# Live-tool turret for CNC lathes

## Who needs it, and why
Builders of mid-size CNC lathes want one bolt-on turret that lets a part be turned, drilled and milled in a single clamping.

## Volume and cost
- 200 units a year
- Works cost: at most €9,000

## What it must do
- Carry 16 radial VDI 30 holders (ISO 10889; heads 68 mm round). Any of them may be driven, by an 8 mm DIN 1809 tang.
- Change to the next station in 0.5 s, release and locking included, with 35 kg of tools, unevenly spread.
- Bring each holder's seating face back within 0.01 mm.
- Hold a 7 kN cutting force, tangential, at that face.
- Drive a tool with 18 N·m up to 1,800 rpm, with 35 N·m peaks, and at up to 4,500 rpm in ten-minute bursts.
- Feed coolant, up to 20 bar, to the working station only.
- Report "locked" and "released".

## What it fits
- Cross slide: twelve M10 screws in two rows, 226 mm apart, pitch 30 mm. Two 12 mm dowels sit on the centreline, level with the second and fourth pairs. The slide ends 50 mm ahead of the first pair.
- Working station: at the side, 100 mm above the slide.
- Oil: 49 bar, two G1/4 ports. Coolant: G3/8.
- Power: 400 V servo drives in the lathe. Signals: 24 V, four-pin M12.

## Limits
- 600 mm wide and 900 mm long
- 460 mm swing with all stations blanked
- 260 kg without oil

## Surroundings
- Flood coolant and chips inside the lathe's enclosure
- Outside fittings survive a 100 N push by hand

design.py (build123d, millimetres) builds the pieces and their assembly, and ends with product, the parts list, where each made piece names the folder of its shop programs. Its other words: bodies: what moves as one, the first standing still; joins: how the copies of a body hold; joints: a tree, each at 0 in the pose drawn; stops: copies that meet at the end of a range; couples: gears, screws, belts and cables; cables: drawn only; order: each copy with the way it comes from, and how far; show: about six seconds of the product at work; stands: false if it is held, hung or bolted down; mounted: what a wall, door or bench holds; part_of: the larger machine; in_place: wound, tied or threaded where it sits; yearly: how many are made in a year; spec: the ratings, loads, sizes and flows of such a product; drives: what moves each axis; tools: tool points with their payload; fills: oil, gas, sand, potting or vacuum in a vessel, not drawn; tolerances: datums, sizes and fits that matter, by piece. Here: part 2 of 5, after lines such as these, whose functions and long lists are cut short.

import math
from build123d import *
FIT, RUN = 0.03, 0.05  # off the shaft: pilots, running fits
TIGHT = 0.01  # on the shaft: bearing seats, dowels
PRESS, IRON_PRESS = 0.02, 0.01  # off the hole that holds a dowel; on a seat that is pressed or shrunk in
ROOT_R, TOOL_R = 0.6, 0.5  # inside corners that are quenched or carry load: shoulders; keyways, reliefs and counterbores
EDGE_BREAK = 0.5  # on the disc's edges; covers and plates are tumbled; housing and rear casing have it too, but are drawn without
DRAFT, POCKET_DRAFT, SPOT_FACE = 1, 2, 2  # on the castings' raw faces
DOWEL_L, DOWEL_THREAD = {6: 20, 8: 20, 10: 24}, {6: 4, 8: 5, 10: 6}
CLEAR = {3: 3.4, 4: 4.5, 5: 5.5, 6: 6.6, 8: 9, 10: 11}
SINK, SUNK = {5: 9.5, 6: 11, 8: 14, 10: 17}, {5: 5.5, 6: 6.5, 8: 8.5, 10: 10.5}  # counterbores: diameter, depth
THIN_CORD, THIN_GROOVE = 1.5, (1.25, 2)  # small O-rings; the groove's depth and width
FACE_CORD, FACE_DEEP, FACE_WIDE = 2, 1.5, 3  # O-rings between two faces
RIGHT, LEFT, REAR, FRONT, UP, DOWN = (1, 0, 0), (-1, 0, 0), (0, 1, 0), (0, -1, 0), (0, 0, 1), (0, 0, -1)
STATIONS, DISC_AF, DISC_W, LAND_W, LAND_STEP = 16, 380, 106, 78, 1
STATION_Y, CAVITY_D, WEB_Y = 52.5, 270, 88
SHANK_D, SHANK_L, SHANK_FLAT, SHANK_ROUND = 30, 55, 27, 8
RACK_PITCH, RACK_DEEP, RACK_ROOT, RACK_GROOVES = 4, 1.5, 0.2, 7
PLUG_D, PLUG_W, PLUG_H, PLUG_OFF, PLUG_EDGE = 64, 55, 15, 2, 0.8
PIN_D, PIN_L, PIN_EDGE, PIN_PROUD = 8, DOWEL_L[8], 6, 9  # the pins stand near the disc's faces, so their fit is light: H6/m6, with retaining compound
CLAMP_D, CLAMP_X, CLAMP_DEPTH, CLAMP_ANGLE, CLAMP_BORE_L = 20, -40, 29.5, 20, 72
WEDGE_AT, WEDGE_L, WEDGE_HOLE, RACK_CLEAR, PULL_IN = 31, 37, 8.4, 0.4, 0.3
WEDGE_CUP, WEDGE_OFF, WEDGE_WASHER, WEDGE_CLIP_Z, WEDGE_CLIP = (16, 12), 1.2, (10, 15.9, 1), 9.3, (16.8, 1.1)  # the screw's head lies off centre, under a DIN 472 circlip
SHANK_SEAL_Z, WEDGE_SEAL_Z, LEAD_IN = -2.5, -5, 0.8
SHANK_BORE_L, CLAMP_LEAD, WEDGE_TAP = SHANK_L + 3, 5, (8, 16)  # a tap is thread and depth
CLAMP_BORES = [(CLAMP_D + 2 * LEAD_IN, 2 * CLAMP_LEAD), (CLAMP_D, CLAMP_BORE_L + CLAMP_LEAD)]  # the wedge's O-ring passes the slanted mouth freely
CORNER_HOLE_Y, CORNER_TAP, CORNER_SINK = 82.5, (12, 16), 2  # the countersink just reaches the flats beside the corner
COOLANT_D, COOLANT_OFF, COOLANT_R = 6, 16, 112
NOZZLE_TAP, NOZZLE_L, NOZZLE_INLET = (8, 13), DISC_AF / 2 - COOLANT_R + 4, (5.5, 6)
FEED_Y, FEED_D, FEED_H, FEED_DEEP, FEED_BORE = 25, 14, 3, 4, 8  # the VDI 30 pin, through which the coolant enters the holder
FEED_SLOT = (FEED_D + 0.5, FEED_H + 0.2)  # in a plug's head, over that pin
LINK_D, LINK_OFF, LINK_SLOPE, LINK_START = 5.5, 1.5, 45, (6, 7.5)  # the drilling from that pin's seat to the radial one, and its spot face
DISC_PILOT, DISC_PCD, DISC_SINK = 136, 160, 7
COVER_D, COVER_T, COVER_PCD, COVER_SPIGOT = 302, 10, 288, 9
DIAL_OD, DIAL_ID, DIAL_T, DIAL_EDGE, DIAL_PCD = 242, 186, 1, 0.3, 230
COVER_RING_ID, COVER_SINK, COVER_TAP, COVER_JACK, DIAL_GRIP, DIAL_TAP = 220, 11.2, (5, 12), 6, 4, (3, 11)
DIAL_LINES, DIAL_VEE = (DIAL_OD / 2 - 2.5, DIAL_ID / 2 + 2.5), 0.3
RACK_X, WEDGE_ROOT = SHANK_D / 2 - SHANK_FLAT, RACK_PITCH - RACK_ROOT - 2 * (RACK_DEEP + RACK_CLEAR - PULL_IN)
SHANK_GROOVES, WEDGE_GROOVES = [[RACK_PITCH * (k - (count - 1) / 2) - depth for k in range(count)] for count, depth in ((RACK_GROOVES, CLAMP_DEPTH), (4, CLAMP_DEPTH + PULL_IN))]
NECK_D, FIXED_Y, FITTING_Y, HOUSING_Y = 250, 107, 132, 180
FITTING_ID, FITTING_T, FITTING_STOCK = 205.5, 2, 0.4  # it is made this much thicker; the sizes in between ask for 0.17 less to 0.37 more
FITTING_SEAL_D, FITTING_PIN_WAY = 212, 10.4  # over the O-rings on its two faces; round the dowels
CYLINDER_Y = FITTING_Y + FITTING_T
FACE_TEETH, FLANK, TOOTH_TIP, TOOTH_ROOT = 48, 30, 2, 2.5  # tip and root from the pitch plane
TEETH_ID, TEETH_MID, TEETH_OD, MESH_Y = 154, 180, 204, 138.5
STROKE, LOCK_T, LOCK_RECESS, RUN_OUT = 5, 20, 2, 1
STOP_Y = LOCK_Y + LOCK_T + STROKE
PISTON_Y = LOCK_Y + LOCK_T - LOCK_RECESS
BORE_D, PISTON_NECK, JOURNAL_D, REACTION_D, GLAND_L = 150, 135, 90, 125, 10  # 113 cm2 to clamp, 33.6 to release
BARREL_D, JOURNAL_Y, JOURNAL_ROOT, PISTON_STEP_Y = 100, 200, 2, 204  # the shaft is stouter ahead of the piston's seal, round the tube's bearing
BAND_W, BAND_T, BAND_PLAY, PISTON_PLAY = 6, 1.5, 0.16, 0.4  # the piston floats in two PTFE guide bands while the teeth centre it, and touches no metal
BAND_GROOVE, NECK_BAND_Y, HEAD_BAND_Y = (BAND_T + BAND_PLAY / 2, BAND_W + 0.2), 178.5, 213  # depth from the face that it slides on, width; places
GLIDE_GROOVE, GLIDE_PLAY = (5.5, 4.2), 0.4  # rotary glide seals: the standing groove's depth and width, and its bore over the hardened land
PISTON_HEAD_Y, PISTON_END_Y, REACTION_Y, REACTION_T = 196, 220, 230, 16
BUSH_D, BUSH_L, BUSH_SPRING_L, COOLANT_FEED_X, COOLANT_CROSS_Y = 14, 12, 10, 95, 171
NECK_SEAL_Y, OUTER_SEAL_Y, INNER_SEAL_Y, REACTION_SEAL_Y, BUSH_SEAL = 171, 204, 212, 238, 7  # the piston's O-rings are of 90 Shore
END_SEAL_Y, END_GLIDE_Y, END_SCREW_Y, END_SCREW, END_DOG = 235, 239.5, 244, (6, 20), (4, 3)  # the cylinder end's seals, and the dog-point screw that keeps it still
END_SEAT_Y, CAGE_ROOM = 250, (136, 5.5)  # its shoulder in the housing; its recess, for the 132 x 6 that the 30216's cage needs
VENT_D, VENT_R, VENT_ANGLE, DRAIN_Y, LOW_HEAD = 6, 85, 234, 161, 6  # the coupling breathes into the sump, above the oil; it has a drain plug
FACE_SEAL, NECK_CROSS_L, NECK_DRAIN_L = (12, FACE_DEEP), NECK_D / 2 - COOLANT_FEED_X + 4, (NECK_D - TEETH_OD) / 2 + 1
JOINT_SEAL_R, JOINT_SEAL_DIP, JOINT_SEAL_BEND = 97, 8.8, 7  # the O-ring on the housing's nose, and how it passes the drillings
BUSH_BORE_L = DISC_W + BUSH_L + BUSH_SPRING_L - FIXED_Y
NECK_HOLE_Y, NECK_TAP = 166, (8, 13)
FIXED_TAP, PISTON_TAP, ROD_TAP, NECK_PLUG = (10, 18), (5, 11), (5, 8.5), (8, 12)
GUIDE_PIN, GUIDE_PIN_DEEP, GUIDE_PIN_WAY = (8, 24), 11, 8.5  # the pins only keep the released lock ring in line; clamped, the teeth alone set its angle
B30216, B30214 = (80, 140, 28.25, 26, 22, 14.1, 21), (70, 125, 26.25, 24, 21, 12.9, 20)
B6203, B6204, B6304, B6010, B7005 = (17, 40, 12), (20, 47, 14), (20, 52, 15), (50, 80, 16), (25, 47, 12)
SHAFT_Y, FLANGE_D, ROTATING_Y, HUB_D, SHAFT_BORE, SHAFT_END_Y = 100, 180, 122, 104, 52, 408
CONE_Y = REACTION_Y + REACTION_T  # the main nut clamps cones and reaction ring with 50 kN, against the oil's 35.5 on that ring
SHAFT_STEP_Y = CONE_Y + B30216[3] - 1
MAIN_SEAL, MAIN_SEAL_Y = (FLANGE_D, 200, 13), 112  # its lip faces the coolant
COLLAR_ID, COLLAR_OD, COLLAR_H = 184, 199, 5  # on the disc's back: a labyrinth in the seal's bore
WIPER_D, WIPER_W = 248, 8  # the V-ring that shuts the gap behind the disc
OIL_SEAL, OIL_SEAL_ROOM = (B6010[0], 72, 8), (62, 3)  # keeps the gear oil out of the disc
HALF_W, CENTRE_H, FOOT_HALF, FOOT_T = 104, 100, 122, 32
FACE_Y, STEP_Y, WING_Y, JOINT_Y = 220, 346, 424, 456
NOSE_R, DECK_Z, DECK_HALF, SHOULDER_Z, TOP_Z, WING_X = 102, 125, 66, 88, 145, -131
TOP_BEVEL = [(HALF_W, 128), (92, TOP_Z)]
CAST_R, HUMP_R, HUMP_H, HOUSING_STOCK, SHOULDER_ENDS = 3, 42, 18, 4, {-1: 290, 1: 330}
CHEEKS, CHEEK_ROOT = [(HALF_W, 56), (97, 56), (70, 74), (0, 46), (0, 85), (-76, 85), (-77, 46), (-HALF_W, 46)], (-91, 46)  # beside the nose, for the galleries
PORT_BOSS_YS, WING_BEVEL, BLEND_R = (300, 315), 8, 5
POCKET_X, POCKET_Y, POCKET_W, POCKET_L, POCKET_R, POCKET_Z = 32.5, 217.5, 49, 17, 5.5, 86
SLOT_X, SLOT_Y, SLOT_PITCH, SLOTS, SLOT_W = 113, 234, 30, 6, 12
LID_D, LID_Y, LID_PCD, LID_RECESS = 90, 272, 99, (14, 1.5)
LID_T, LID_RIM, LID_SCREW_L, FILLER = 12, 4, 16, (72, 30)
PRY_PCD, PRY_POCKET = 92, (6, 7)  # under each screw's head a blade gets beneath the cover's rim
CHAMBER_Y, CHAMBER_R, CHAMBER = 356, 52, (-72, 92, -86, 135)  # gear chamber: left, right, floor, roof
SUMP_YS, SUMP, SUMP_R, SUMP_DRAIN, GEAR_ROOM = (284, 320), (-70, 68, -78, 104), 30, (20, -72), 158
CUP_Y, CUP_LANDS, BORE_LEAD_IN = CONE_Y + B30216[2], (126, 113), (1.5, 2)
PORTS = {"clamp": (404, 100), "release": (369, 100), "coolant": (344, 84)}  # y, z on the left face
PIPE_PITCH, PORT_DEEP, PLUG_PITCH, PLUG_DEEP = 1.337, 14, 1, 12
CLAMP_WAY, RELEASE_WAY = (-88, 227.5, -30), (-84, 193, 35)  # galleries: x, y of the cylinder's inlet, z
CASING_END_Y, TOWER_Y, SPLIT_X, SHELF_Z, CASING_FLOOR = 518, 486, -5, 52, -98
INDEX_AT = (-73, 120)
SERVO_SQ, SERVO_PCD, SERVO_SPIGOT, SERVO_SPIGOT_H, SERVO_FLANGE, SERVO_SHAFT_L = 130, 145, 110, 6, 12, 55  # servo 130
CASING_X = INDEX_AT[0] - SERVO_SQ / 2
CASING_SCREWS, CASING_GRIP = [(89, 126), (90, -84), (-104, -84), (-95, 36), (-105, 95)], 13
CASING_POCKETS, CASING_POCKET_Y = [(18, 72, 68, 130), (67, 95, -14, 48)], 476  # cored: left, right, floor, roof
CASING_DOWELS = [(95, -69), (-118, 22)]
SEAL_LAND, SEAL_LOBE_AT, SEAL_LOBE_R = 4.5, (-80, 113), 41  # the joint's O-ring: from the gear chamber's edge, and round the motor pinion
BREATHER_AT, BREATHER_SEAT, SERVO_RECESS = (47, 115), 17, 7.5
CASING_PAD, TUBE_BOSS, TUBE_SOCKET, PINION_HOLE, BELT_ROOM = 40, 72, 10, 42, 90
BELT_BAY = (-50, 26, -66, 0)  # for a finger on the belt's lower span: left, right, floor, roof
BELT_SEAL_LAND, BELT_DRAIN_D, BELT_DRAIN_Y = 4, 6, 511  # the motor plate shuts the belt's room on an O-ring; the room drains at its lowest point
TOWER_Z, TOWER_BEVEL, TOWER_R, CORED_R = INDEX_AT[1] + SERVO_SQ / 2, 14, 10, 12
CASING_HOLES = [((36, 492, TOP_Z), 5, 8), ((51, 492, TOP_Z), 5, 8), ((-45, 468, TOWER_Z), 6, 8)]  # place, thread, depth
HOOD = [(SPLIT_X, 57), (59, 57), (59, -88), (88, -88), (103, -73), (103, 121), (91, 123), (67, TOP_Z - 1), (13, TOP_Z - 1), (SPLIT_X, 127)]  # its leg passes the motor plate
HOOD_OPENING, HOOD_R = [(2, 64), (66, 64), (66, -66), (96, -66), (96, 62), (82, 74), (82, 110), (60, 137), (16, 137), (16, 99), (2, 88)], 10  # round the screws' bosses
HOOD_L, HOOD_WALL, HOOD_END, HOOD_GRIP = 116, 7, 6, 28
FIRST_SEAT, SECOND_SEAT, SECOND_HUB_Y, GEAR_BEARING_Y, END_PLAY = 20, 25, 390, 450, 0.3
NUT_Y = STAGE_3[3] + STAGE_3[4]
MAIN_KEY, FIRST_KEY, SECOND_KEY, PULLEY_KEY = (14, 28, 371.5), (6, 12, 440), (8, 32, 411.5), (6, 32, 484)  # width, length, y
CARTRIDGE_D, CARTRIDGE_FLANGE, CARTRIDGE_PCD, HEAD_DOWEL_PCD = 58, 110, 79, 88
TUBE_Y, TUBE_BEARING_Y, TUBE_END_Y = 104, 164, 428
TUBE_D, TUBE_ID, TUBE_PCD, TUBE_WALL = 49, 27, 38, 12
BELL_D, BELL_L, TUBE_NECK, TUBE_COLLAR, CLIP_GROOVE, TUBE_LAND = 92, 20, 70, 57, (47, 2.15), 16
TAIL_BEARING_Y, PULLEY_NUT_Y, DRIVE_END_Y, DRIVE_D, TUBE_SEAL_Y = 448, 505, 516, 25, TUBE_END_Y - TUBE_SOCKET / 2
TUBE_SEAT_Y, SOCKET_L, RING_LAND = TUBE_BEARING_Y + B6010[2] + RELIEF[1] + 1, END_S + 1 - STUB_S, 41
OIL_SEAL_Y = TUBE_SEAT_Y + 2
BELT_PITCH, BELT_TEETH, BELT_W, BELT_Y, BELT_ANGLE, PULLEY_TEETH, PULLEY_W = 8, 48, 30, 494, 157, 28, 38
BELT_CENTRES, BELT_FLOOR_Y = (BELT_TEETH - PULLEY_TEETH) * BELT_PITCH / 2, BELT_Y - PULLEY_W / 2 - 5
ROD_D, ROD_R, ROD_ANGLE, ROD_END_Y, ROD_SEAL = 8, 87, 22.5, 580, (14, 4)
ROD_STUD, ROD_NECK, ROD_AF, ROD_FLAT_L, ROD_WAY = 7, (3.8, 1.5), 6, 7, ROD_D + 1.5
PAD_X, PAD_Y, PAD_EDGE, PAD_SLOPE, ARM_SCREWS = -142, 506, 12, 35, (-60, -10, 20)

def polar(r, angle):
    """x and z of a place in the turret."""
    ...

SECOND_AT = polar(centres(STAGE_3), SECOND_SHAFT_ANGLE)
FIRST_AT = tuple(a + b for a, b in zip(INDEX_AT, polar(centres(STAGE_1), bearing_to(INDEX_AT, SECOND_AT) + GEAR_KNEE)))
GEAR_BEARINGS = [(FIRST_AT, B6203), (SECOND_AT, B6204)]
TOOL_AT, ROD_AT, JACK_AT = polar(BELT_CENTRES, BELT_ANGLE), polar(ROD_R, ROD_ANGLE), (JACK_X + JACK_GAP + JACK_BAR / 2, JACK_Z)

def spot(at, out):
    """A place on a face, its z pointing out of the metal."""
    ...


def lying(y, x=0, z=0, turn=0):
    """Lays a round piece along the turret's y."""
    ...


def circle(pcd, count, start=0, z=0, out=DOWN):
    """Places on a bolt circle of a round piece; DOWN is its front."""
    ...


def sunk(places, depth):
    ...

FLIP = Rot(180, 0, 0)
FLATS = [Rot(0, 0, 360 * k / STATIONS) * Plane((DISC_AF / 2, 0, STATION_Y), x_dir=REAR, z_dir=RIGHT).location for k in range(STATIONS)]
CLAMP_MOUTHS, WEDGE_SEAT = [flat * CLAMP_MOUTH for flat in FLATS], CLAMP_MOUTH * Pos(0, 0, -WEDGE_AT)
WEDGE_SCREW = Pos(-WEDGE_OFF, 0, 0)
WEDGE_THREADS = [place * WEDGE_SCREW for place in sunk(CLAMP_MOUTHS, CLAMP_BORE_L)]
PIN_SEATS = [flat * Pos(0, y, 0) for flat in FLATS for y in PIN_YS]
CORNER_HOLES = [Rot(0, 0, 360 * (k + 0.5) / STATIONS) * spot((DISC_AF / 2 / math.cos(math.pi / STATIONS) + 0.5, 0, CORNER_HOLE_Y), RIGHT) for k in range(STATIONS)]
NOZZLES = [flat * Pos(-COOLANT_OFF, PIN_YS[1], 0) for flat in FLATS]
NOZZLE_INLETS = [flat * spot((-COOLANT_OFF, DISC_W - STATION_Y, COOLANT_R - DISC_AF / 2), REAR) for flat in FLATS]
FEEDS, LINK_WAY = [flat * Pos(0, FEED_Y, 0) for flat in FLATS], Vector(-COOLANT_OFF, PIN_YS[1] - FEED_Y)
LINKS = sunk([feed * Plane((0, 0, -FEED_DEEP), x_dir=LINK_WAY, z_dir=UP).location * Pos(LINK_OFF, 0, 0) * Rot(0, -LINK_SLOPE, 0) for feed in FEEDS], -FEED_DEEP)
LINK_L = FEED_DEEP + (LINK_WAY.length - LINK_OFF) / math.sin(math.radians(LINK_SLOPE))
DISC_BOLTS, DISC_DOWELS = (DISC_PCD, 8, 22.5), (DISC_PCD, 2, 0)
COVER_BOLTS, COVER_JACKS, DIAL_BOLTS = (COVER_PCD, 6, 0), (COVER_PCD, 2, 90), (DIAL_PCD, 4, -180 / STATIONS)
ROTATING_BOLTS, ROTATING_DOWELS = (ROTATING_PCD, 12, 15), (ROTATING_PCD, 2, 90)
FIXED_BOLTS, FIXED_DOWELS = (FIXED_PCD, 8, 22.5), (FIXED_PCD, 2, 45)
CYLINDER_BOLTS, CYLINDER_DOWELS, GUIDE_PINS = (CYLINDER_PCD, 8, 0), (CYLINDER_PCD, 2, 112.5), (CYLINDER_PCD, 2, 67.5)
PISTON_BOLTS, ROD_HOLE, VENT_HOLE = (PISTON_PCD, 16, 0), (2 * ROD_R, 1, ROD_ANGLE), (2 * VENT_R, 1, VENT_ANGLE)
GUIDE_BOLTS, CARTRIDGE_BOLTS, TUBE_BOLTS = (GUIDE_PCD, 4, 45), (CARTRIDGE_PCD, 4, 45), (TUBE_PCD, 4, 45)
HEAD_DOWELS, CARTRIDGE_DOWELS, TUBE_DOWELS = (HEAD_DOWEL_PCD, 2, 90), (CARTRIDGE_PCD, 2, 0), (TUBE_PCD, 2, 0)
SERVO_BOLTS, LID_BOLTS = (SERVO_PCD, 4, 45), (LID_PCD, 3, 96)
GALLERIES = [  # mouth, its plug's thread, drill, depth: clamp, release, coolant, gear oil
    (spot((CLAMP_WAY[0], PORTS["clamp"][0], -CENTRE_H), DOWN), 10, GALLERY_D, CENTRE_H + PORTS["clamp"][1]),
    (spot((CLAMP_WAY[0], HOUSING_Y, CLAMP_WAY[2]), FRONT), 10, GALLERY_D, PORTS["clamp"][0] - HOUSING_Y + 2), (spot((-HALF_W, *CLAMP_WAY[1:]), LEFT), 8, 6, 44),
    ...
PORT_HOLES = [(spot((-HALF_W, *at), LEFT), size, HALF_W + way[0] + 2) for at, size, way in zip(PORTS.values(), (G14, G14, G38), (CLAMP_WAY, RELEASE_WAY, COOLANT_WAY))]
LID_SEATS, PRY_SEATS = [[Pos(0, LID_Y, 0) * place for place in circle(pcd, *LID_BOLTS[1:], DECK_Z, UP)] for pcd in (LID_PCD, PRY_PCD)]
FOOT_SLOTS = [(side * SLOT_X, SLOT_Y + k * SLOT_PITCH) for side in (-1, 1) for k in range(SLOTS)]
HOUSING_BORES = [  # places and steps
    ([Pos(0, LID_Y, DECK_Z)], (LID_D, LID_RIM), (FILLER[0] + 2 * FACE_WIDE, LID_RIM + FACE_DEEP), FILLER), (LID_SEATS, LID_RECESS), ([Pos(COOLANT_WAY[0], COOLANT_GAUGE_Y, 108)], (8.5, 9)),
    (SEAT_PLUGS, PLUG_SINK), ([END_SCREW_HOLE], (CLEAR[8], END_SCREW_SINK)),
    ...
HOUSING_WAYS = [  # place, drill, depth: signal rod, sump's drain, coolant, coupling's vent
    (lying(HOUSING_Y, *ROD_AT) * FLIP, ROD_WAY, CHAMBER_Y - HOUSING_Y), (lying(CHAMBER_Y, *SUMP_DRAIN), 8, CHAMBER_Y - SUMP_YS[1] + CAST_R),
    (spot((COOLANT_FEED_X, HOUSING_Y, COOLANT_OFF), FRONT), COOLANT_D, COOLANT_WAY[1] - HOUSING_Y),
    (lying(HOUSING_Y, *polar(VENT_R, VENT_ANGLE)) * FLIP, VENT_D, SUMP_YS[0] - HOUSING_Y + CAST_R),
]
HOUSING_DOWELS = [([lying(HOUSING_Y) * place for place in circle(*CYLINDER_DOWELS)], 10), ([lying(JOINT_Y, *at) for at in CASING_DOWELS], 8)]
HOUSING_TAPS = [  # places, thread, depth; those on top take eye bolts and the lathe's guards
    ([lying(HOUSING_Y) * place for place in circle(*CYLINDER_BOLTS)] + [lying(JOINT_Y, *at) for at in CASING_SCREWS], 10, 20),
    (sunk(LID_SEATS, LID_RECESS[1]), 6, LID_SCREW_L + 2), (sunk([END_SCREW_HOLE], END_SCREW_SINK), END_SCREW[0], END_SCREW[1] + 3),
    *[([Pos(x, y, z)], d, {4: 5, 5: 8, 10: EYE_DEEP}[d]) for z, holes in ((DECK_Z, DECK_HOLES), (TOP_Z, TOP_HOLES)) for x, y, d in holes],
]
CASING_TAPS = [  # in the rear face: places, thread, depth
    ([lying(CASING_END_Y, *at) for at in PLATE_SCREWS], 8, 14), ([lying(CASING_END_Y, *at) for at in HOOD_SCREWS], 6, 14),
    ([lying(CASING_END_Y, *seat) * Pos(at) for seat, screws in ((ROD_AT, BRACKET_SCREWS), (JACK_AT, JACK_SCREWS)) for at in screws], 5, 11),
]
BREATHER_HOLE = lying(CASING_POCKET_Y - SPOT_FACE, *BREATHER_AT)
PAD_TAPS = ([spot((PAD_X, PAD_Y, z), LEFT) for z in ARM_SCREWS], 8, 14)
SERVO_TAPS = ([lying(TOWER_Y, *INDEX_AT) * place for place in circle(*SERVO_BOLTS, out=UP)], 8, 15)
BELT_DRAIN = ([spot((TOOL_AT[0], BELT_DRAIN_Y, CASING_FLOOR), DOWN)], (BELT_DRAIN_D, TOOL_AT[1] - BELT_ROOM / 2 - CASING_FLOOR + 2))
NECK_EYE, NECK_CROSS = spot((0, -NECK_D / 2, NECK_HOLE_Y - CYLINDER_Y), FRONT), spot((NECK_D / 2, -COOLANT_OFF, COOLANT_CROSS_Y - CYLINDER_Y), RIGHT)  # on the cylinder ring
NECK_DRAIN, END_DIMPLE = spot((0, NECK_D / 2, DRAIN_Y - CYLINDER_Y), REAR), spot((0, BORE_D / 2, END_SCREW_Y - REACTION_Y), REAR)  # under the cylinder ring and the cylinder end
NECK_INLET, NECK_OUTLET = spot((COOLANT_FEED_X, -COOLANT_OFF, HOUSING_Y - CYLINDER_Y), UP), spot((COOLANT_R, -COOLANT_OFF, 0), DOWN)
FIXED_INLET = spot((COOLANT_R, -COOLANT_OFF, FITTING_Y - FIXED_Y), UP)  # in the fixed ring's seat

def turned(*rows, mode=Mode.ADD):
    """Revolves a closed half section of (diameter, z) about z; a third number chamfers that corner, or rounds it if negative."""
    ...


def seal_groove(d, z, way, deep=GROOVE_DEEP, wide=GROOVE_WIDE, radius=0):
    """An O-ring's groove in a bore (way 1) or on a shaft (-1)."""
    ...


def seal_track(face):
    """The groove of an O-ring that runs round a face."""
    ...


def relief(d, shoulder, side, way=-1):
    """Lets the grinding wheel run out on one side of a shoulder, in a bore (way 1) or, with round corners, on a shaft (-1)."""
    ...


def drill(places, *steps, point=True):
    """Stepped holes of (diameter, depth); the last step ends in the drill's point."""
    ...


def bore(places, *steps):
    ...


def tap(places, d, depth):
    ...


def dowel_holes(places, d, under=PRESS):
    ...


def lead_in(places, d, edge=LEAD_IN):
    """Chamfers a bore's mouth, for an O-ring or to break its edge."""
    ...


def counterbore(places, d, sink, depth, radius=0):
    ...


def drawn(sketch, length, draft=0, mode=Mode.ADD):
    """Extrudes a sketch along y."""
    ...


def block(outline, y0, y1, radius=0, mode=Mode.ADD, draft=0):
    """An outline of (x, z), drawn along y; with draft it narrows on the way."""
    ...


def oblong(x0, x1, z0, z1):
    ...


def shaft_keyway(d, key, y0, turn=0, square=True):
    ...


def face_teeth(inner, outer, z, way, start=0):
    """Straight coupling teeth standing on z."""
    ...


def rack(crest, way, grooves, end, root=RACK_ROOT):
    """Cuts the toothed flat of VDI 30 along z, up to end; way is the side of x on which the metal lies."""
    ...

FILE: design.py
# Disc and stations


def make_tool_disc():
    with BuildPart() as disc:
        for af, z, width in ((DISC_AF - 2 * LAND_STEP, 0, DISC_W), (DISC_AF, STATION_Y - LAND_W / 2, LAND_W)):
            with BuildPart() as rim:
                with BuildSketch(Plane.XY.offset(z)):
                    RegularPolygon(af / 2, STATIONS, major_radius=False, rotation=180 / STATIONS)
                extrude(amount=width)
                chamfer(rim.edges().filter_by(Plane.XY), EDGE_BREAK)
        turned((0, 0), (CAVITY_D + 1.5, 0), (CAVITY_D, 2), (CAVITY_D, WEB_Y, 2), (DISC_PILOT, WEB_Y), (DISC_PILOT, DISC_W - 1), (DISC_PILOT + 2, DISC_W), (0, DISC_W), mode=Mode.SUBTRACT)
        turned((COLLAR_ID, DISC_W), (COLLAR_OD, DISC_W), (COLLAR_OD, DISC_W + COLLAR_H, 0.5), (COLLAR_ID, DISC_W + COLLAR_H, 0.5))
        bore(FLATS, (SHANK_D, SHANK_BORE_L))
        lead_in(FLATS, SHANK_D)
        bore(sunk(CLAMP_MOUTHS, -CLAMP_LEAD), *CLAMP_BORES)
        lead_in(sunk(CLAMP_MOUTHS, CLAMP_LEAD), CLAMP_D)
        tap(WEDGE_THREADS, *WEDGE_TAP)
        bore(PIN_SEATS, (PIN_D, PIN_L - PIN_PROUD))
        tap(CORNER_HOLES, *CORNER_TAP)
        lead_in(CORNER_HOLES, CORNER_TAP[0], CORNER_SINK)
        tap(NOZZLES, *NOZZLE_TAP)  # plugged, or for a coolant pipe
        lead_in(sunk(NOZZLES, LAND_STEP), NOZZLE_TAP[0], EDGE_BREAK)
        drill(NOZZLES, (COOLANT_D, NOZZLE_L))
        drill(NOZZLE_INLETS, NOZZLE_INLET)
        bore(FEEDS, (FEED_D, FEED_DEEP))
        drill(LINKS, LINK_START, (LINK_D, LINK_L))
        counterbore(circle(*DISC_BOLTS, WEB_Y), 10, DISC_SINK, DISC_W - WEB_Y)
        bore(circle(*DISC_DOWELS, WEB_Y), (10, DISC_W - WEB_Y))
        tap(circle(*COVER_BOLTS), *COVER_TAP)
    return disc.part


def make_station_plug():
    with BuildPart() as plug:
        with BuildSketch():
            Circle(PLUG_D / 2)
            with Locations((PLUG_OFF, 0)):
                Rectangle(PLUG_W, PLUG_D + 2, mode=Mode.INTERSECT)
        extrude(amount=PLUG_H)
        chamfer(plug.edges().group_by(Axis.Z)[-1], PLUG_EDGE)
        turned((0, 0), (SHANK_D - FIT, 0), (SHANK_D - FIT, -SHANK_L, 2), (0, -SHANK_L))  # VDI 30 shank
        seal_groove(SHANK_D, SHANK_SEAL_Z, -1, *THIN_GROOVE)
        rack(RACK_X, 1, SHANK_GROOVES, -SHANK_ROUND)
        with BuildSketch():
            with Locations((0, FEED_Y + FEED_D / 2)):
                SlotCenterToCenter(FEED_D, FEED_SLOT[0], rotation=90)
        extrude(amount=FEED_SLOT[1], mode=Mode.SUBTRACT)
    return plug.part


def make_coolant_pin():
    seat, head = FEED_D + 2 * PRESS, FEED_D - 0.1
    with BuildPart() as pin:
        turned((FEED_BORE, -FEED_DEEP), (seat, -FEED_DEEP, 0.4), (seat, -0.5), (head, 0), (head, FEED_H, 0.5), (FEED_BORE, FEED_H))
    return pin.part


def make_clamp_wedge():
    """Its teeth lie a little deeper than the shank's: only their inner flanks bear, and draw the holder onto its face.
    Its screw, off centre, keeps it from turning, and draws it out of the teeth in three turns."""
    cup, top = WEDGE_CUP
    with BuildPart() as seated:
        add(WEDGE_SEAT * turned((0, 0), (cup, 0), (cup, top), (CLAMP_D - 0.1, top, 0.5), (CLAMP_D - 0.1, -WEDGE_L, 0.5), (0, -WEDGE_L), mode=Mode.PRIVATE))
        rack(RACK_X + RACK_DEEP - RACK_CLEAR, -1, WEDGE_GROOVES, 0, WEDGE_ROOT)
    with BuildPart() as wedge:
        Box(CLAMP_D + 2, CLAMP_D + 2, 2 * WEDGE_L + 2)
        add(WEDGE_SEAT.inverse() * seated.part, mode=Mode.INTERSECT)
        seal_groove(CLAMP_D, WEDGE_SEAL_Z, -1, *THIN_GROOVE, TOOL_R)
        turned(*oblong(cup - 1, WEDGE_CLIP[0], WEDGE_CLIP_Z, WEDGE_CLIP_Z + WEDGE_CLIP[1]), mode=Mode.SUBTRACT)
        bore([WEDGE_SCREW], (WEDGE_HOLE, WEDGE_L))
    return wedge.part


def make_front_cover():
    spigot, end = CAVITY_D - 0.1, COVER_T + COVER_SPIGOT
    with BuildPart() as cover:
        turned((0, 0), (COVER_D, 0, 0.8), (COVER_D, COVER_T), (spigot, COVER_T), (spigot, end, 0.8), (COVER_RING_ID, end), (COVER_RING_ID, COVER_T), (0, COVER_T))
        seal_groove(CAVITY_D, COVER_T + COVER_SPIGOT / 2, -1)
        with Locations(*circle(*COVER_BOLTS)):
            CounterSinkHole(CLEAR[5] / 2, COVER_SINK / 2, COVER_T, 90)
        bore(circle(*COVER_JACKS), (COVER_JACK, COVER_T))  # tapped jacking holes
        tap(circle(*DIAL_BOLTS), *DIAL_TAP)
        drill(circle(*DIAL_BOLTS), (CLEAR[3], DIAL_GRIP - DIAL_T))  # lets the screws stretch
    return cover.part


def make_number_ring():
    with BuildPart() as ring:
        turned(*[(*corner, DIAL_EDGE) for corner in oblong(DIAL_ID, DIAL_OD, 0, DIAL_T)])
        vee = [(-2 * DIAL_VEE, -DIAL_VEE), (2 * DIAL_VEE, -DIAL_VEE), (0, DIAL_VEE)]
        for r in DIAL_LINES:  # two engraved circles, and a tick between each two stations
            turned(*[(2 * (r + side), z) for side, z in vee], mode=Mode.SUBTRACT)
        with BuildSketch(Plane.YZ.offset(DIAL_LINES[1])) as section:
            Polygon(*vee, align=None)
        tick = extrude(section.sketch, DIAL_LINES[0] - DIAL_LINES[1], dir=RIGHT, mode=Mode.PRIVATE)
        add([Rot(0, 0, 360 * (k + 0.5) / STATIONS) * tick for k in range(STATIONS)], mode=Mode.SUBTRACT)
        bore(circle(*DIAL_BOLTS), (CLEAR[3], DIAL_T))
    return ring.part


# Main shaft and coupling


def make_main_shaft():
    pilot, hub, hub_y, front, rear = DISC_PILOT - FIT, HUB_D - FIT, MESH_Y - TOOTH_ROOT, B30216[0], B30214[0]
    seal, bell = OIL_SEAL_Y + OIL_SEAL[2], TUBE_Y + BELL_L + 2
    outside = [
        (pilot, SHAFT_Y, 0.8), (pilot, DISC_W), (FLANGE_D, DISC_W, 1.5), (FLANGE_D, ROTATING_Y, 0.5), (hub, ROTATING_Y), (hub, hub_y, 0.8), (BARREL_D, hub_y),
        (BARREL_D, JOURNAL_Y, 1), (JOURNAL_D, JOURNAL_Y, -JOURNAL_ROOT), (JOURNAL_D, REACTION_Y - 3), (JOURNAL_D - 2, REACTION_Y),
        (front + TIGHT, REACTION_Y), (front + TIGHT, SHAFT_STEP_Y, 1.5), (rear + TIGHT, SHAFT_STEP_Y),
        (rear + TIGHT, NUT_Y - 1), (rear - 3, NUT_Y - 1), (rear - 3, NUT_Y + 3), (rear, NUT_Y + 3), (rear, SHAFT_END_Y, 1.5),
    ]
    inside = [
        (SHAFT_BORE, SHAFT_END_Y, 1), (SHAFT_BORE, seal + OIL_SEAL_ROOM[1], 1), (OIL_SEAL_ROOM[0], seal + OIL_SEAL_ROOM[1]), (OIL_SEAL_ROOM[0], seal),
        (OIL_SEAL[1], seal), (OIL_SEAL[1], TUBE_SEAT_Y, LEAD_IN), (B6010[1], TUBE_SEAT_Y), (B6010[1], bell, 1),
        (BELL_D + 2, bell), (BELL_D + 2, TUBE_Y + 2), (CARTRIDGE_FLANGE + 2, TUBE_Y + 2), (CARTRIDGE_FLANGE + 2, SHAFT_Y),
    ]
    with BuildPart() as shaft:
        turned(*[(d, y - SHAFT_Y, *edge) for d, y, *edge in outside + inside])
        for d, y in ((BARREL_D, hub_y), (front, REACTION_Y), (rear, SHAFT_STEP_Y)):
            relief(d, y - SHAFT_Y, 1)
        relief(B6010[1], TUBE_SEAT_Y - SHAFT_Y, -1, 1)
        for holes, d in ((DISC_BOLTS, 10), (DISC_DOWELS, 10), (ROTATING_BOLTS, 8), (ROTATING_DOWELS, 8 - PRESS)):
            bore(circle(*holes), (d, ROTATING_Y - SHAFT_Y))
        for turn in (0, 180):
            shaft_keyway(rear, MAIN_KEY, SHAFT_Y, turn)
    return shaft.part


def make_rotating_ring():
    t = MESH_Y - TOOTH_ROOT - ROTATING_Y
    with BuildPart() as ring:
        turned((HUB_D, 0, 1), (TEETH_MID, 0, 0.5), (TEETH_MID, t), (TEETH_ID, t), (TEETH_ID, t - RUN_OUT, -ROOT_R), (HUB_D, t - RUN_OUT))
        face_teeth(TEETH_ID, TEETH_MID, t, 1)
        counterbore(circle(*ROTATING_BOLTS, t, UP), 8, SUNK[8], t, TOOL_R)
        bore(circle(*ROTATING_DOWELS), (8 + FIT, t))
    return ring.part


def make_fixed_ring():
    t, root, seal, wiper = FITTING_Y - FIXED_Y, MESH_Y - TOOTH_ROOT - FIXED_Y, MAIN_SEAL_Y + MAIN_SEAL[2] - FIXED_Y, DISC_W + WIPER_W - FIXED_Y
    with BuildPart() as ring:
        turned((MAIN_SEAL[1], 0, 0.8), (WIPER_D, 0, 1), (WIPER_D, wiper), (NECK_D, wiper), (NECK_D, t, 0.5), (TEETH_OD - FIT, t, -ROOT_R), (TEETH_OD - FIT, root),
               (TEETH_MID + 1, root), (TEETH_MID + 1, seal), (MAIN_SEAL[1], seal, -ROOT_R))
        face_teeth(TEETH_MID + 1, TEETH_OD - FIT, root, 1)  # their rim is the pilot
        turned(*oblong(FITTING_SEAL_D - 2 * FACE_WIDE, FITTING_SEAL_D, t - FACE_DEEP, t), mode=Mode.SUBTRACT)
        counterbore(circle(*FIXED_BOLTS), 10, SUNK[10], t, TOOL_R)
        bore(circle(*FIXED_DOWELS), (10 + FIT, t))
        bore([NECK_OUTLET], (BUSH_D, BUSH_BORE_L), (COOLANT_D, t))
        lead_in([NECK_OUTLET], BUSH_D)
        bore([FIXED_INLET], FACE_SEAL)
    return ring.part


def make_fitting_ring():
    """With the lock ring lightly clamped on the rotating ring alone, the fixed ring is laid in its teeth: this ring is ground to the gap under it.
    It is right when the shaft stays still along y, within 0.01, as the full pressure comes on."""
    with BuildPart() as ring:
        turned(*oblong(FITTING_ID, NECK_D, 0, FITTING_T))
        bore(circle(*FIXED_BOLTS), (CLEAR[10], FITTING_T))
        bore(circle(*FIXED_DOWELS), (FITTING_PIN_WAY, FITTING_T))
        bore([NECK_OUTLET], (COOLANT_D, FITTING_T))
    return ring.part


def make_lock_ring():
    floor = LOCK_T - LOCK_RECESS
    with BuildPart() as ring:
        turned((BARREL_D + 1, RUN_OUT), (TEETH_ID, RUN_OUT, -ROOT_R), (TEETH_ID, 0), (TEETH_OD - 1, 0), (TEETH_OD - 1, LOCK_T, 1),
               (PISTON_NECK, LOCK_T), (PISTON_NECK, floor, -ROOT_R), (BARREL_D + 1, floor))
        face_teeth(TEETH_ID, TEETH_OD - 1, 0, -1, 180 / FACE_TEETH)
        counterbore(circle(*PISTON_BOLTS), 5, SUNK[5], LOCK_T, TOOL_R)
        drill(circle(*GUIDE_PINS, LOCK_T, UP), (GUIDE_PIN[0] - PRESS, GUIDE_PIN_DEEP + 1))
        tap(circle(*ROD_HOLE, LOCK_T, UP), *ROD_TAP)
    return ring.part


def nose_sealed_face():
    """What the O-ring behind the cylinder ring runs round: screws, pins and signal rod, but not the coolant way and the gallery plugs."""
    with BuildSketch(Plane.XY.offset(HOUSING_Y - CYLINDER_Y)) as face:
        Circle(JOINT_SEAL_R)
        with Locations((COOLANT_FEED_X, -COOLANT_OFF), *[(x, -z) for x, _, z in (CLAMP_WAY, RELEASE_WAY)]):
            Circle(JOINT_SEAL_DIP, mode=Mode.SUBTRACT)
        offset(amount=-JOINT_SEAL_BEND)
        offset(amount=JOINT_SEAL_BEND)
    return face.sketch


def make_cylinder_ring():
    t, floor, cross = HOUSING_Y - CYLINDER_Y, STOP_Y - CYLINDER_Y, COOLANT_CROSS_Y - CYLINDER_Y
    gland, hole = BORE_D - FIT, PISTON_NECK + PISTON_PLAY
    with BuildPart() as ring:
        turned((TEETH_OD, FACE_DEEP, 0.5), (FITTING_SEAL_D, FACE_DEEP), (FITTING_SEAL_D, 0), (NECK_D, 0, 0.5), (NECK_D, t, 1.5), (gland, t), (gland, t + GLAND_L, 1),
               (hole, t + GLAND_L, 1), (hole, floor), (TEETH_OD, floor))
        seal_groove(PISTON_NECK, NECK_SEAL_Y - CYLINDER_Y, 1)
        seal_groove(PISTON_NECK, NECK_BAND_Y - CYLINDER_Y, 1, *BAND_GROOVE)
        seal_groove(BORE_D, t + GLAND_L / 2, -1)
        extrude(seal_track(nose_sealed_face()), FACE_DEEP, dir=DOWN, mode=Mode.SUBTRACT)
        tap(circle(*FIXED_BOLTS), *FIXED_TAP)
        dowel_holes(circle(*FIXED_DOWELS), 10)
        counterbore(circle(*CYLINDER_BOLTS, floor), 10, LOW_HEAD + 0.5, t - floor)
        bore(circle(*CYLINDER_DOWELS, floor), (10 + FIT, t - floor))
        bore(circle(*GUIDE_PINS, floor), (GUIDE_PIN_WAY, t - floor))
        bore(circle(*ROD_HOLE, t, UP), ROD_SEAL, (ROD_WAY, t - floor))
        bore(circle(*VENT_HOLE, floor), (VENT_D, t - floor))
        drill([NECK_DRAIN], NECK_PLUG, (NECK_PLUG[0] - PLUG_PITCH, NECK_DRAIN_L))
        tap([NECK_EYE], *NECK_TAP)
        drill([NECK_OUTLET], FACE_SEAL, (COOLANT_D, cross))  # coolant way
        drill([NECK_INLET], FACE_SEAL, (COOLANT_D, t - cross))
        drill([NECK_CROSS], NECK_PLUG, (NECK_PLUG[0] - PLUG_PITCH, NECK_CROSS_L))
    return ring.part


def make_lock_piston():
    head, step, end = PISTON_HEAD_Y - PISTON_Y, PISTON_STEP_Y - PISTON_Y, PISTON_END_Y - PISTON_Y
    neck, rim, hole = PISTON_NECK - FIT, BORE_D - PISTON_PLAY, JOURNAL_D + GLIDE_PLAY
    with BuildPart() as piston:
        turned((BARREL_D + 1, 0, 0.5), (neck, 0, 0.8), (neck, head), (rim, head, 0.5), (rim, end, 1), (hole, end, 0.5), (hole, step, 1), (BARREL_D + 1, step))
        seal_groove(BORE_D, OUTER_SEAL_Y - PISTON_Y, -1)
        seal_groove(BORE_D, HEAD_BAND_Y - PISTON_Y, -1, *BAND_GROOVE)
        seal_groove(JOURNAL_D, INNER_SEAL_Y - PISTON_Y, 1, *GLIDE_GROOVE)
        relief(PISTON_NECK, head, -1)
        tap(circle(*PISTON_BOLTS), *PISTON_TAP)
    return piston.part


def make_reaction_ring():
    hole = B30216[0] + RUN
    with BuildPart() as ring:
        turned((hole, 0, 1), (REACTION_D - 2, 0), (REACTION_D, 3), (REACTION_D, REACTION_T, 0.5), (hole, REACTION_T))
        seal_groove(B30216[0], REACTION_SEAL_Y - REACTION_Y, 1)
    return ring.part


def make_cylinder_end():
    """It stands on a shoulder in the housing's bore, clear of the front bearing; the reaction ring turns in it."""
    hole, length, (room, deep) = REACTION_D + GLIDE_PLAY, END_SEAT_Y - REACTION_Y, CAGE_ROOM
    with BuildPart() as end:
        turned((hole, 0, 0.5), (BORE_D - FIT, 0, 0.5), (BORE_D - FIT, length, 1), (room, length, 0.5), (room, length - deep), (hole, length - deep, 0.5))
        seal_groove(BORE_D, END_SEAL_Y - REACTION_Y, -1)
        seal_groove(REACTION_D, END_GLIDE_Y - REACTION_Y, 1, *GLIDE_GROOVE)
        drill([END_DIMPLE], (CLEAR[END_DOG[0]], END_DOG[1] + 0.5))
    return end.part


def make_sleeve(inside, outside, length):
    with BuildPart() as sleeve:
        turned((inside, 0), (outside, 0), (outside, length), (inside, length))
    return sleeve.part


def make_main_spacer():  # ground to set the tapered bearings
    length = CHAMBER_Y - B30214[3] - CONE_Y - B30216[3]
    with BuildPart() as spacer:
        turned((B30214[0] + 0.1, 0, 1), (90, 0, 0.5), (90, 8), (80, 16), (80, length, 0.5), (B30214[0] + 0.1, length))
    return spacer.part


def make_coolant_bush():
    with BuildPart() as bush:
        turned((COOLANT_D, 0), (BUSH_D - RUN, 0, 0.8), (BUSH_D - RUN, BUSH_L, 0.8), (COOLANT_D, BUSH_L))
        seal_groove(BUSH_D, BUSH_SEAL, -1, *THIN_GROOVE)
    return bush.part


def make_bush_spring():  # wire 1.2, three coils, 18 free, 29 N
    return make_sleeve(10.6, 13, BUSH_SPRING_L)


# Housings and covers


def leaning(y, z):
    """A front face with draft, through that y and z."""
    return Plane((0, y, z), z_dir=(0, 1, -math.tan(math.radians(DRAFT))))


def housing_body():
    """The outside; it is parted at the base."""
    base, slope, lap = -CENTRE_H, math.tan(math.radians(DRAFT)), STEP_Y + 5
    with BuildPart() as body:
        shoulder = [(HALF_W, base), (HALF_W, SHOULDER_Z + HOUSING_STOCK), (DECK_HALF + HOUSING_STOCK, DECK_Z)]
        block([*shoulder, (-HALF_W, DECK_Z), (-HALF_W, base)], HOUSING_Y, lap)
        fillet(body.edges().filter_by(Axis.Y).group_by(Axis.Z)[-1].sort_by(Axis.X)[0], BLEND_R)
        with BuildPart(mode=Mode.SUBTRACT) as sand:  # the left shoulder ends at the port boss
            block(oblong(-2 * HALF_W, 0, 0, TOP_Z), HOUSING_Y, lap)
            split(bisect_by=Plane((-HALF_W, FACE_Y, SHOULDER_Z + HOUSING_STOCK), z_dir=(SHOULDER_Z + HOUSING_STOCK - DECK_Z, 0, HALF_W - DECK_HALF - HOUSING_STOCK)))
            split(bisect_by=Plane((0, PORT_BOSS_YS[0], SHOULDER_Z), z_dir=(0, SHOULDER_Z - DECK_Z, PORT_BOSS_YS[1] - PORT_BOSS_YS[0])))
            fillet(sand.edges().sort_by_distance((-HALF_W, PORT_BOSS_YS[0], SHOULDER_Z))[0], BLEND_R)
        split(bisect_by=leaning(FACE_Y, PORTS["coolant"][1] - 5))
        block(oblong(-FOOT_HALF, FOOT_HALF, base, base + FOOT_T), HOUSING_Y, JOINT_Y)
        with BuildPart() as case:  # gear case
            block([(-HALF_W, base), (HALF_W, base), *TOP_BEVEL, (-HALF_W, TOP_Z)], FACE_Y, JOINT_Y)
            split(bisect_by=leaning(STEP_Y, TOP_Z))
            fillet(case.edges().filter_by(Axis.Y).filter_by_position(Axis.Z, DECK_Z, TOP_Z + 1), CAST_R)
        with BuildPart() as wing:
            block([(WING_X - (TOP_Z - WING_BEVEL - base) * slope, base), (0, base), (0, TOP_Z), (WING_X + WING_BEVEL, TOP_Z), (WING_X, TOP_Z - WING_BEVEL)], WING_Y, JOINT_Y)
            fillet(wing.edges().filter_by(Axis.Y).filter_by_position(Axis.Z, DECK_Z, TOP_Z + 1), CAST_R)
        with BuildPart():  # hump over the motor pinion
            with BuildSketch(Plane.XY.offset(INDEX_AT[1])) as half:
                Polygon(*[(INDEX_AT[0] + r, JOINT_Y - h) for r, h in ((0, HUMP_H + 1), (HUMP_R, HUMP_H), (HUMP_R, 2), (HUMP_R + 5.5, 2), (HUMP_R + 5.5, 0), (0, 0))], align=None)
                crown, root = half.vertices().group_by(Axis.X)[1].sort_by(Axis.Y)
                fillet(crown, CAST_R)
                fillet(half.vertices().sort_by_distance(root)[0], BLEND_R)
            revolve(axis=Axis((INDEX_AT[0], 0, INDEX_AT[1]), REAR))
        with BuildSketch(Plane.XZ.offset(-HOUSING_Y)) as nose:
            Circle(NOSE_R)
            Rectangle(2 * HALF_W, HALF_W, align=(Align.CENTER, Align.MAX), mode=Mode.SUBTRACT)
            Polygon((-HALF_W, base), (HALF_W, base), *CHEEKS, align=None)
            fillet(nose.vertices().sort_by_distance(CHEEK_ROOT)[0], BLEND_R)
        drawn(nose.sketch, FACE_Y + 5 - HOUSING_Y)
        fillet(body.edges().filter_by_position(Axis.Y, FACE_Y - 1, FACE_Y + 1).filter_by(lambda edge: edge.is_interior), CAST_R)
        fillet([body.edges().sort_by_distance(at)[0] for at in ((0, STEP_Y, DECK_Z), (DECK_HALF + 20, STEP_Y, DECK_Z - 16))], BLEND_R)
        fillet(body.edges().sort_by_distance((INDEX_AT[0], JOINT_Y - HUMP_H, TOP_Z))[0], 2)
    return body.part


def housing_core():
    """Sump, gear chamber, and the rough bore with a ring groove at each oil inlet."""
    wide, cup, narrow = [d - 2 * HOUSING_STOCK for d in (BORE_D, B30216[1], CUP_LANDS[1])]
    steps = [(d, y - HOUSING_STOCK, edge) for y, edge, pair in ((END_SEAT_Y, 2, (wide, cup)), (CUP_Y, CAST_R, (cup, narrow))) for d in pair]
    grooves = [(d, way[1] + y) for way in (RELEASE_WAY, CLAMP_WAY) for d, y in ((wide, -8), (BORE_D + 5, -1.5), (BORE_D + 5, 1.5), (wide, 8))]
    with BuildPart() as core:
        block(oblong(*SUMP), *SUMP_YS, SUMP_R)
        with BuildSketch(Plane.XZ.offset(-CHAMBER_Y)) as chamber:
            Polygon(*oblong(*CHAMBER), align=None)
            fillet(chamber.vertices(), CHAMBER_R)
            Circle(GEAR_ROOM / 2)
        drawn(chamber.sketch, JOINT_Y + 10 - CHAMBER_Y)
        fillet(core.edges().filter_by(Plane.XZ).filter_by_position(Axis.Y, 0, CHAMBER_Y + 1), CAST_R)
        add(lying(0) * turned((0, HOUSING_Y - 10), (wide, HOUSING_Y - 10), *grooves, *steps, (narrow, JOINT_Y), (0, JOINT_Y), mode=Mode.PRIVATE))
    return core.part


def shoulder_face(side):
    return spot((side * HALF_W, FACE_Y, SHOULDER_Z), (side * (DECK_Z - SHOULDER_Z), 0, HALF_W - DECK_HALF))


def housing_outside():
    with BuildPart() as outside:
        add(housing_body())
        for side, y in SHOULDER_ENDS.items():  # the shoulders stand as cast behind their milled length
            with BuildPart(mode=Mode.SUBTRACT):
                block(oblong(0, side * FOOT_HALF, 0, TOP_Z), HOUSING_Y, y)
                split(bisect_by=Plane(shoulder_face(side)))
        with BuildSketch(Plane.XY.offset(POCKET_Z)):
            with Locations((-POCKET_X, POCKET_Y), (POCKET_X, POCKET_Y)):
                RectangleRounded(POCKET_W, POCKET_L, POCKET_R)
        extrude(amount=DECK_Z, mode=Mode.SUBTRACT)
    return outside.part

def make_housing():
    with BuildPart() as housing:
        add(housing_outside())
        with BuildSketch(Plane.XY.offset(-CENTRE_H)):  # open slots for M10
            with Locations(*[(x + math.copysign(10, x), y) for x, y in FOOT_SLOTS]):
                SlotCenterToCenter(20, SLOT_W)
        extrude(amount=FOOT_T, mode=Mode.SUBTRACT)
        add(housing_core(), mode=Mode.SUBTRACT)
        lead, deep = BORE_LEAD_IN, END_SEAT_Y - HOUSING_Y
        add(lying(HOUSING_Y) * turned((0, 0), (BORE_D + lead[0], 0), (BORE_D, lead[1]), (BORE_D, deep), (0, deep), mode=Mode.PRIVATE), mode=Mode.SUBTRACT)  # cylinder
        for holes in HOUSING_BORES:
            bore(*holes)
        for holes in HOUSING_TAPS:
            tap(*holes)
        bore(PRY_SEATS, PRY_POCKET)
        for places, d in HOUSING_DOWELS:
            bore(places, (d - IRON_PRESS, DOWEL_L[d] / 2 + 1))

        # Ports and galleries
        for place, (d, core, *_), depth in PORT_HOLES:
            drill([place], (d, PORT_DEEP), (core, depth))
        for place, plug, d, depth in GALLERIES:
            drill([place], (plug, PLUG_DEEP), (plug - PLUG_PITCH, PLUG_DEEP + 3 * PLUG_PITCH))
            drill([place], (d, depth))
        for place, d, depth in HOUSING_WAYS:
            drill([place], (d, depth))
    return housing.part


def belt_room():
    with BuildSketch(Plane.XZ.offset(-CASING_END_Y)) as room:
        Polygon(*oblong(*BELT_BAY), align=None)
        with Locations(polar(BELT_CENTRES / 2, BELT_ANGLE)):
            SlotCenterToCenter(BELT_CENTRES, BELT_ROOM, rotation=-BELT_ANGLE)
        fillet([at for at in room.vertices() if round(at.X) == BELT_BAY[1] or round(at.Y) == BELT_BAY[2]], CORED_R)
    return room.sketch


def belt_sealed_face():
    """What the O-ring under the motor plate runs round."""
    return offset(belt_room(), BELT_SEAL_LAND, mode=Mode.PRIVATE)


def casing_casting(stock=0):
    """Parted at the joint face; stock lies on the faces that are machined."""
    left, right, eave, beyond = CASING_X, CASING_X + SERVO_SQ, TOWER_Z - TOWER_BEVEL, CASING_END_Y + 5
    flank = [(x, PAD_EDGE + (x - PAD_X) / math.tan(math.radians(PAD_SLOPE))) for x in (PAD_X - 1.5 - stock, left + 5)]
    outlines = [
        ([(left, CASING_FLOOR), (HALF_W, CASING_FLOOR), *TOP_BEVEL, (left, TOP_Z)], CAST_R),
        ([(left, 0), (right, 0), (right, eave), (right - TOWER_BEVEL, TOWER_Z), (left + TOWER_BEVEL, TOWER_Z), (left, eave)], TOWER_R),  # motor tower
        ([(x, ARM_SCREWS[0] - z) for x, z in flank] + [(x, ARM_SCREWS[-1] + z) for x, z in flank[::-1]], 0),  # pad for the box arm
    ]
    with BuildPart() as casting:
        for y in (CASING_END_Y + stock, JOINT_Y - stock) if stock else (CASING_END_Y,):
            with BuildPart() as half:
                for outline, radius in outlines:
                    block(outline, JOINT_Y, y, radius, draft=DRAFT)
                fillet(half.edges().filter_by(Plane.XZ, reverse=True).sort_by_distance((right, JOINT_Y, TOP_Z))[0], CAST_R)
        with BuildPart(mode=Mode.SUBTRACT) as sand:  # the index motor's room
            block(oblong(left - 20, SPLIT_X + 0.5, SHELF_Z - 0.5, TOWER_Z + 20), beyond, TOWER_Y + stock, CORED_R, draft=DRAFT)
            if stock:
                fillet(sand.edges().group_by(Axis.Y)[0], CAST_R)

        # Pockets, the bearings' pad and the support tube's boss
        for pocket in CASING_POCKETS:
            with BuildPart(mode=Mode.SUBTRACT) as sand:
                block(oblong(*pocket), beyond, CASING_POCKET_Y, CORED_R, draft=POCKET_DRAFT)
                fillet(sand.edges().group_by(Axis.Y)[0], CAST_R)
        with BuildPart(mode=Mode.SUBTRACT) as sand:
            drawn(Pos(0, beyond - CASING_END_Y) * belt_room(), BELT_FLOOR_Y - beyond, POCKET_DRAFT)
            fillet(sand.edges().group_by(Axis.Y)[0], CAST_R)
        with BuildSketch(Plane.XZ.offset(-JOINT_Y)) as pad:
            Polygon((0, 0), SECOND_AT, FIRST_AT, align=None)
            offset(amount=CASING_PAD + stock)
        drawn(pad.sketch, GEAR_BEARING_Y - JOINT_Y, DRAFT if stock else 0)
        if stock:
            fillet(casting.faces().sort_by_distance((0, JOINT_Y - stock, CHAMBER[2]))[0].inner_wires()[0].edges(), CAST_R - 0.5)
        with BuildSketch(lying(GEAR_BEARING_Y)) as boss:
            Circle(TUBE_BOSS / 2)
        drawn(boss.sketch, TUBE_END_Y - TUBE_SOCKET - GEAR_BEARING_Y, POCKET_DRAFT)
        fillet(casting.edges().sort_by_distance((0, GEAR_BEARING_Y, TUBE_BOSS / 2))[0], CAST_R)
    return casting.part


def sealed_face():
    """What the O-ring in the joint face runs round."""
    left, right, floor, roof = -GEAR_ROOM / 2, *CHAMBER[1:]
    with BuildSketch(Plane.XZ.offset(-JOINT_Y)) as face:
        Polygon(*oblong(left - SEAL_LAND, right + SEAL_LAND, floor - SEAL_LAND, roof + SEAL_LAND), align=None)
        fillet(face.vertices(), CHAMBER_R + SEAL_LAND)
        with Locations(Pos(SEAL_LOBE_AT)):
            Circle(SEAL_LOBE_R)
        fillet(face.vertices().sort_by_distance(SEAL_LOBE_AT)[:2], 10)
    return face.sketch


def make_rear_casing():
    deep = CASING_END_Y - JOINT_Y
    with BuildPart() as casing:
        add(casing_casting())
        split(bisect_by=Plane.YZ.offset(PAD_X))
        for at, d, depth in CASING_HOLES:
            tap([Pos(at)], d, depth)

        # Seats and holes
        for at, (d, outside, width) in GEAR_BEARINGS:
            bore([lying(GEAR_BEARING_Y, *at) * FLIP], (outside, width + END_PLAY), (outside - 6, width + 1.5))
        bore([lying(TOWER_Y, *INDEX_AT)], (SERVO_SPIGOT, SERVO_RECESS), (PINION_HOLE, TOWER_Y - JOINT_Y))
        bore([lying(CASING_END_Y)], (B6304[1], CASING_END_Y - TAIL_BEARING_Y + 1), (TUBE_D, CASING_END_Y - TUBE_END_Y - TUBE_WALL), (TUBE_ID, CASING_END_Y - TUBE_END_Y))
        bore([lying(TUBE_END_Y)], (TUBE_D, TUBE_SOCKET))
        lead_in([lying(TUBE_END_Y - TUBE_SOCKET) * FLIP], TUBE_D)
        bore(sunk([BREATHER_HOLE], -SPOT_FACE), (BREATHER_SEAT, SPOT_FACE))
        bore([BREATHER_HOLE], (10, PLUG_DEEP), (10 - PLUG_PITCH, CASING_POCKET_Y - GEAR_BEARING_Y))  # M10 x 1
        drawn(seal_track(sealed_face()), FACE_DEEP, mode=Mode.SUBTRACT)
        drawn(seal_track(belt_sealed_face()), -FACE_DEEP, mode=Mode.SUBTRACT)
        bore(*BELT_DRAIN)
        bore([lying(TUBE_END_Y) * place for place in circle(*TUBE_BOLTS)], (CLEAR[6], TUBE_WALL))
        bore([lying(TUBE_END_Y) * place for place in circle(*TUBE_DOWELS)], (6 + FIT, TUBE_WALL))
        bore([lying(CASING_END_Y, *ROD_AT)], ROD_SEAL, (ROD_D + 0.2, deep))
        counterbore([lying(CASING_END_Y, *at) for at in CASING_SCREWS], 10, deep - CASING_GRIP, deep)
        dowel_holes([lying(JOINT_Y, *at) * FLIP for at in CASING_DOWELS], 8, under=-FIT)
        for holes in (*CASING_TAPS, SERVO_TAPS, PAD_TAPS):
            tap(*holes)
    return casing.part


def make_top_cover():
    spigot, rim = FILLER[0] - 0.1, LID_D - 0.4
    with BuildPart() as cover:
        turned((0, 0), (spigot, 0, 0.8), (spigot, LID_T - LID_RIM), (rim, LID_T - LID_RIM, 0.5), (rim, LID_T, 0.5), (0, LID_T))
        bore(circle(*LID_BOLTS, LID_T, UP), LID_RECESS)
    return cover.part


def hood_outside(stock=0):
    """Parted at the rim; stock lies on rim and end."""
    with BuildPart() as outside:
        with BuildSketch(Plane.XY.offset(-stock)) as outline:
            Polygon(*[(x, -z) for x, z in reversed(HOOD)], align=None)
            fillet(outline.vertices(), 4)
        extrude(amount=HOOD_L + 2 * stock, taper=DRAFT)
    return outside.part


def hood_opening():
    with BuildSketch() as opening:
        Polygon(*[(x, -z) for x, z in reversed(HOOD_OPENING)], align=None)
        fillet(opening.vertices(), HOOD_R)
    return opening.sketch


def hood_sealed_face():
    """What the O-ring in the rim runs round; the cover's screws and the casing's counterbores stay outside it."""
    return offset(hood_opening(), HOOD_WALL / 2, mode=Mode.PRIVATE)


def hood_room(stock=0):
    with BuildPart() as room:
        extrude(Pos(0, 0, -stock) * hood_opening(), HOOD_L - HOOD_END + stock, taper=DRAFT)
        fillet(room.edges().group_by(Axis.Z)[-1], 2)
    return room.part
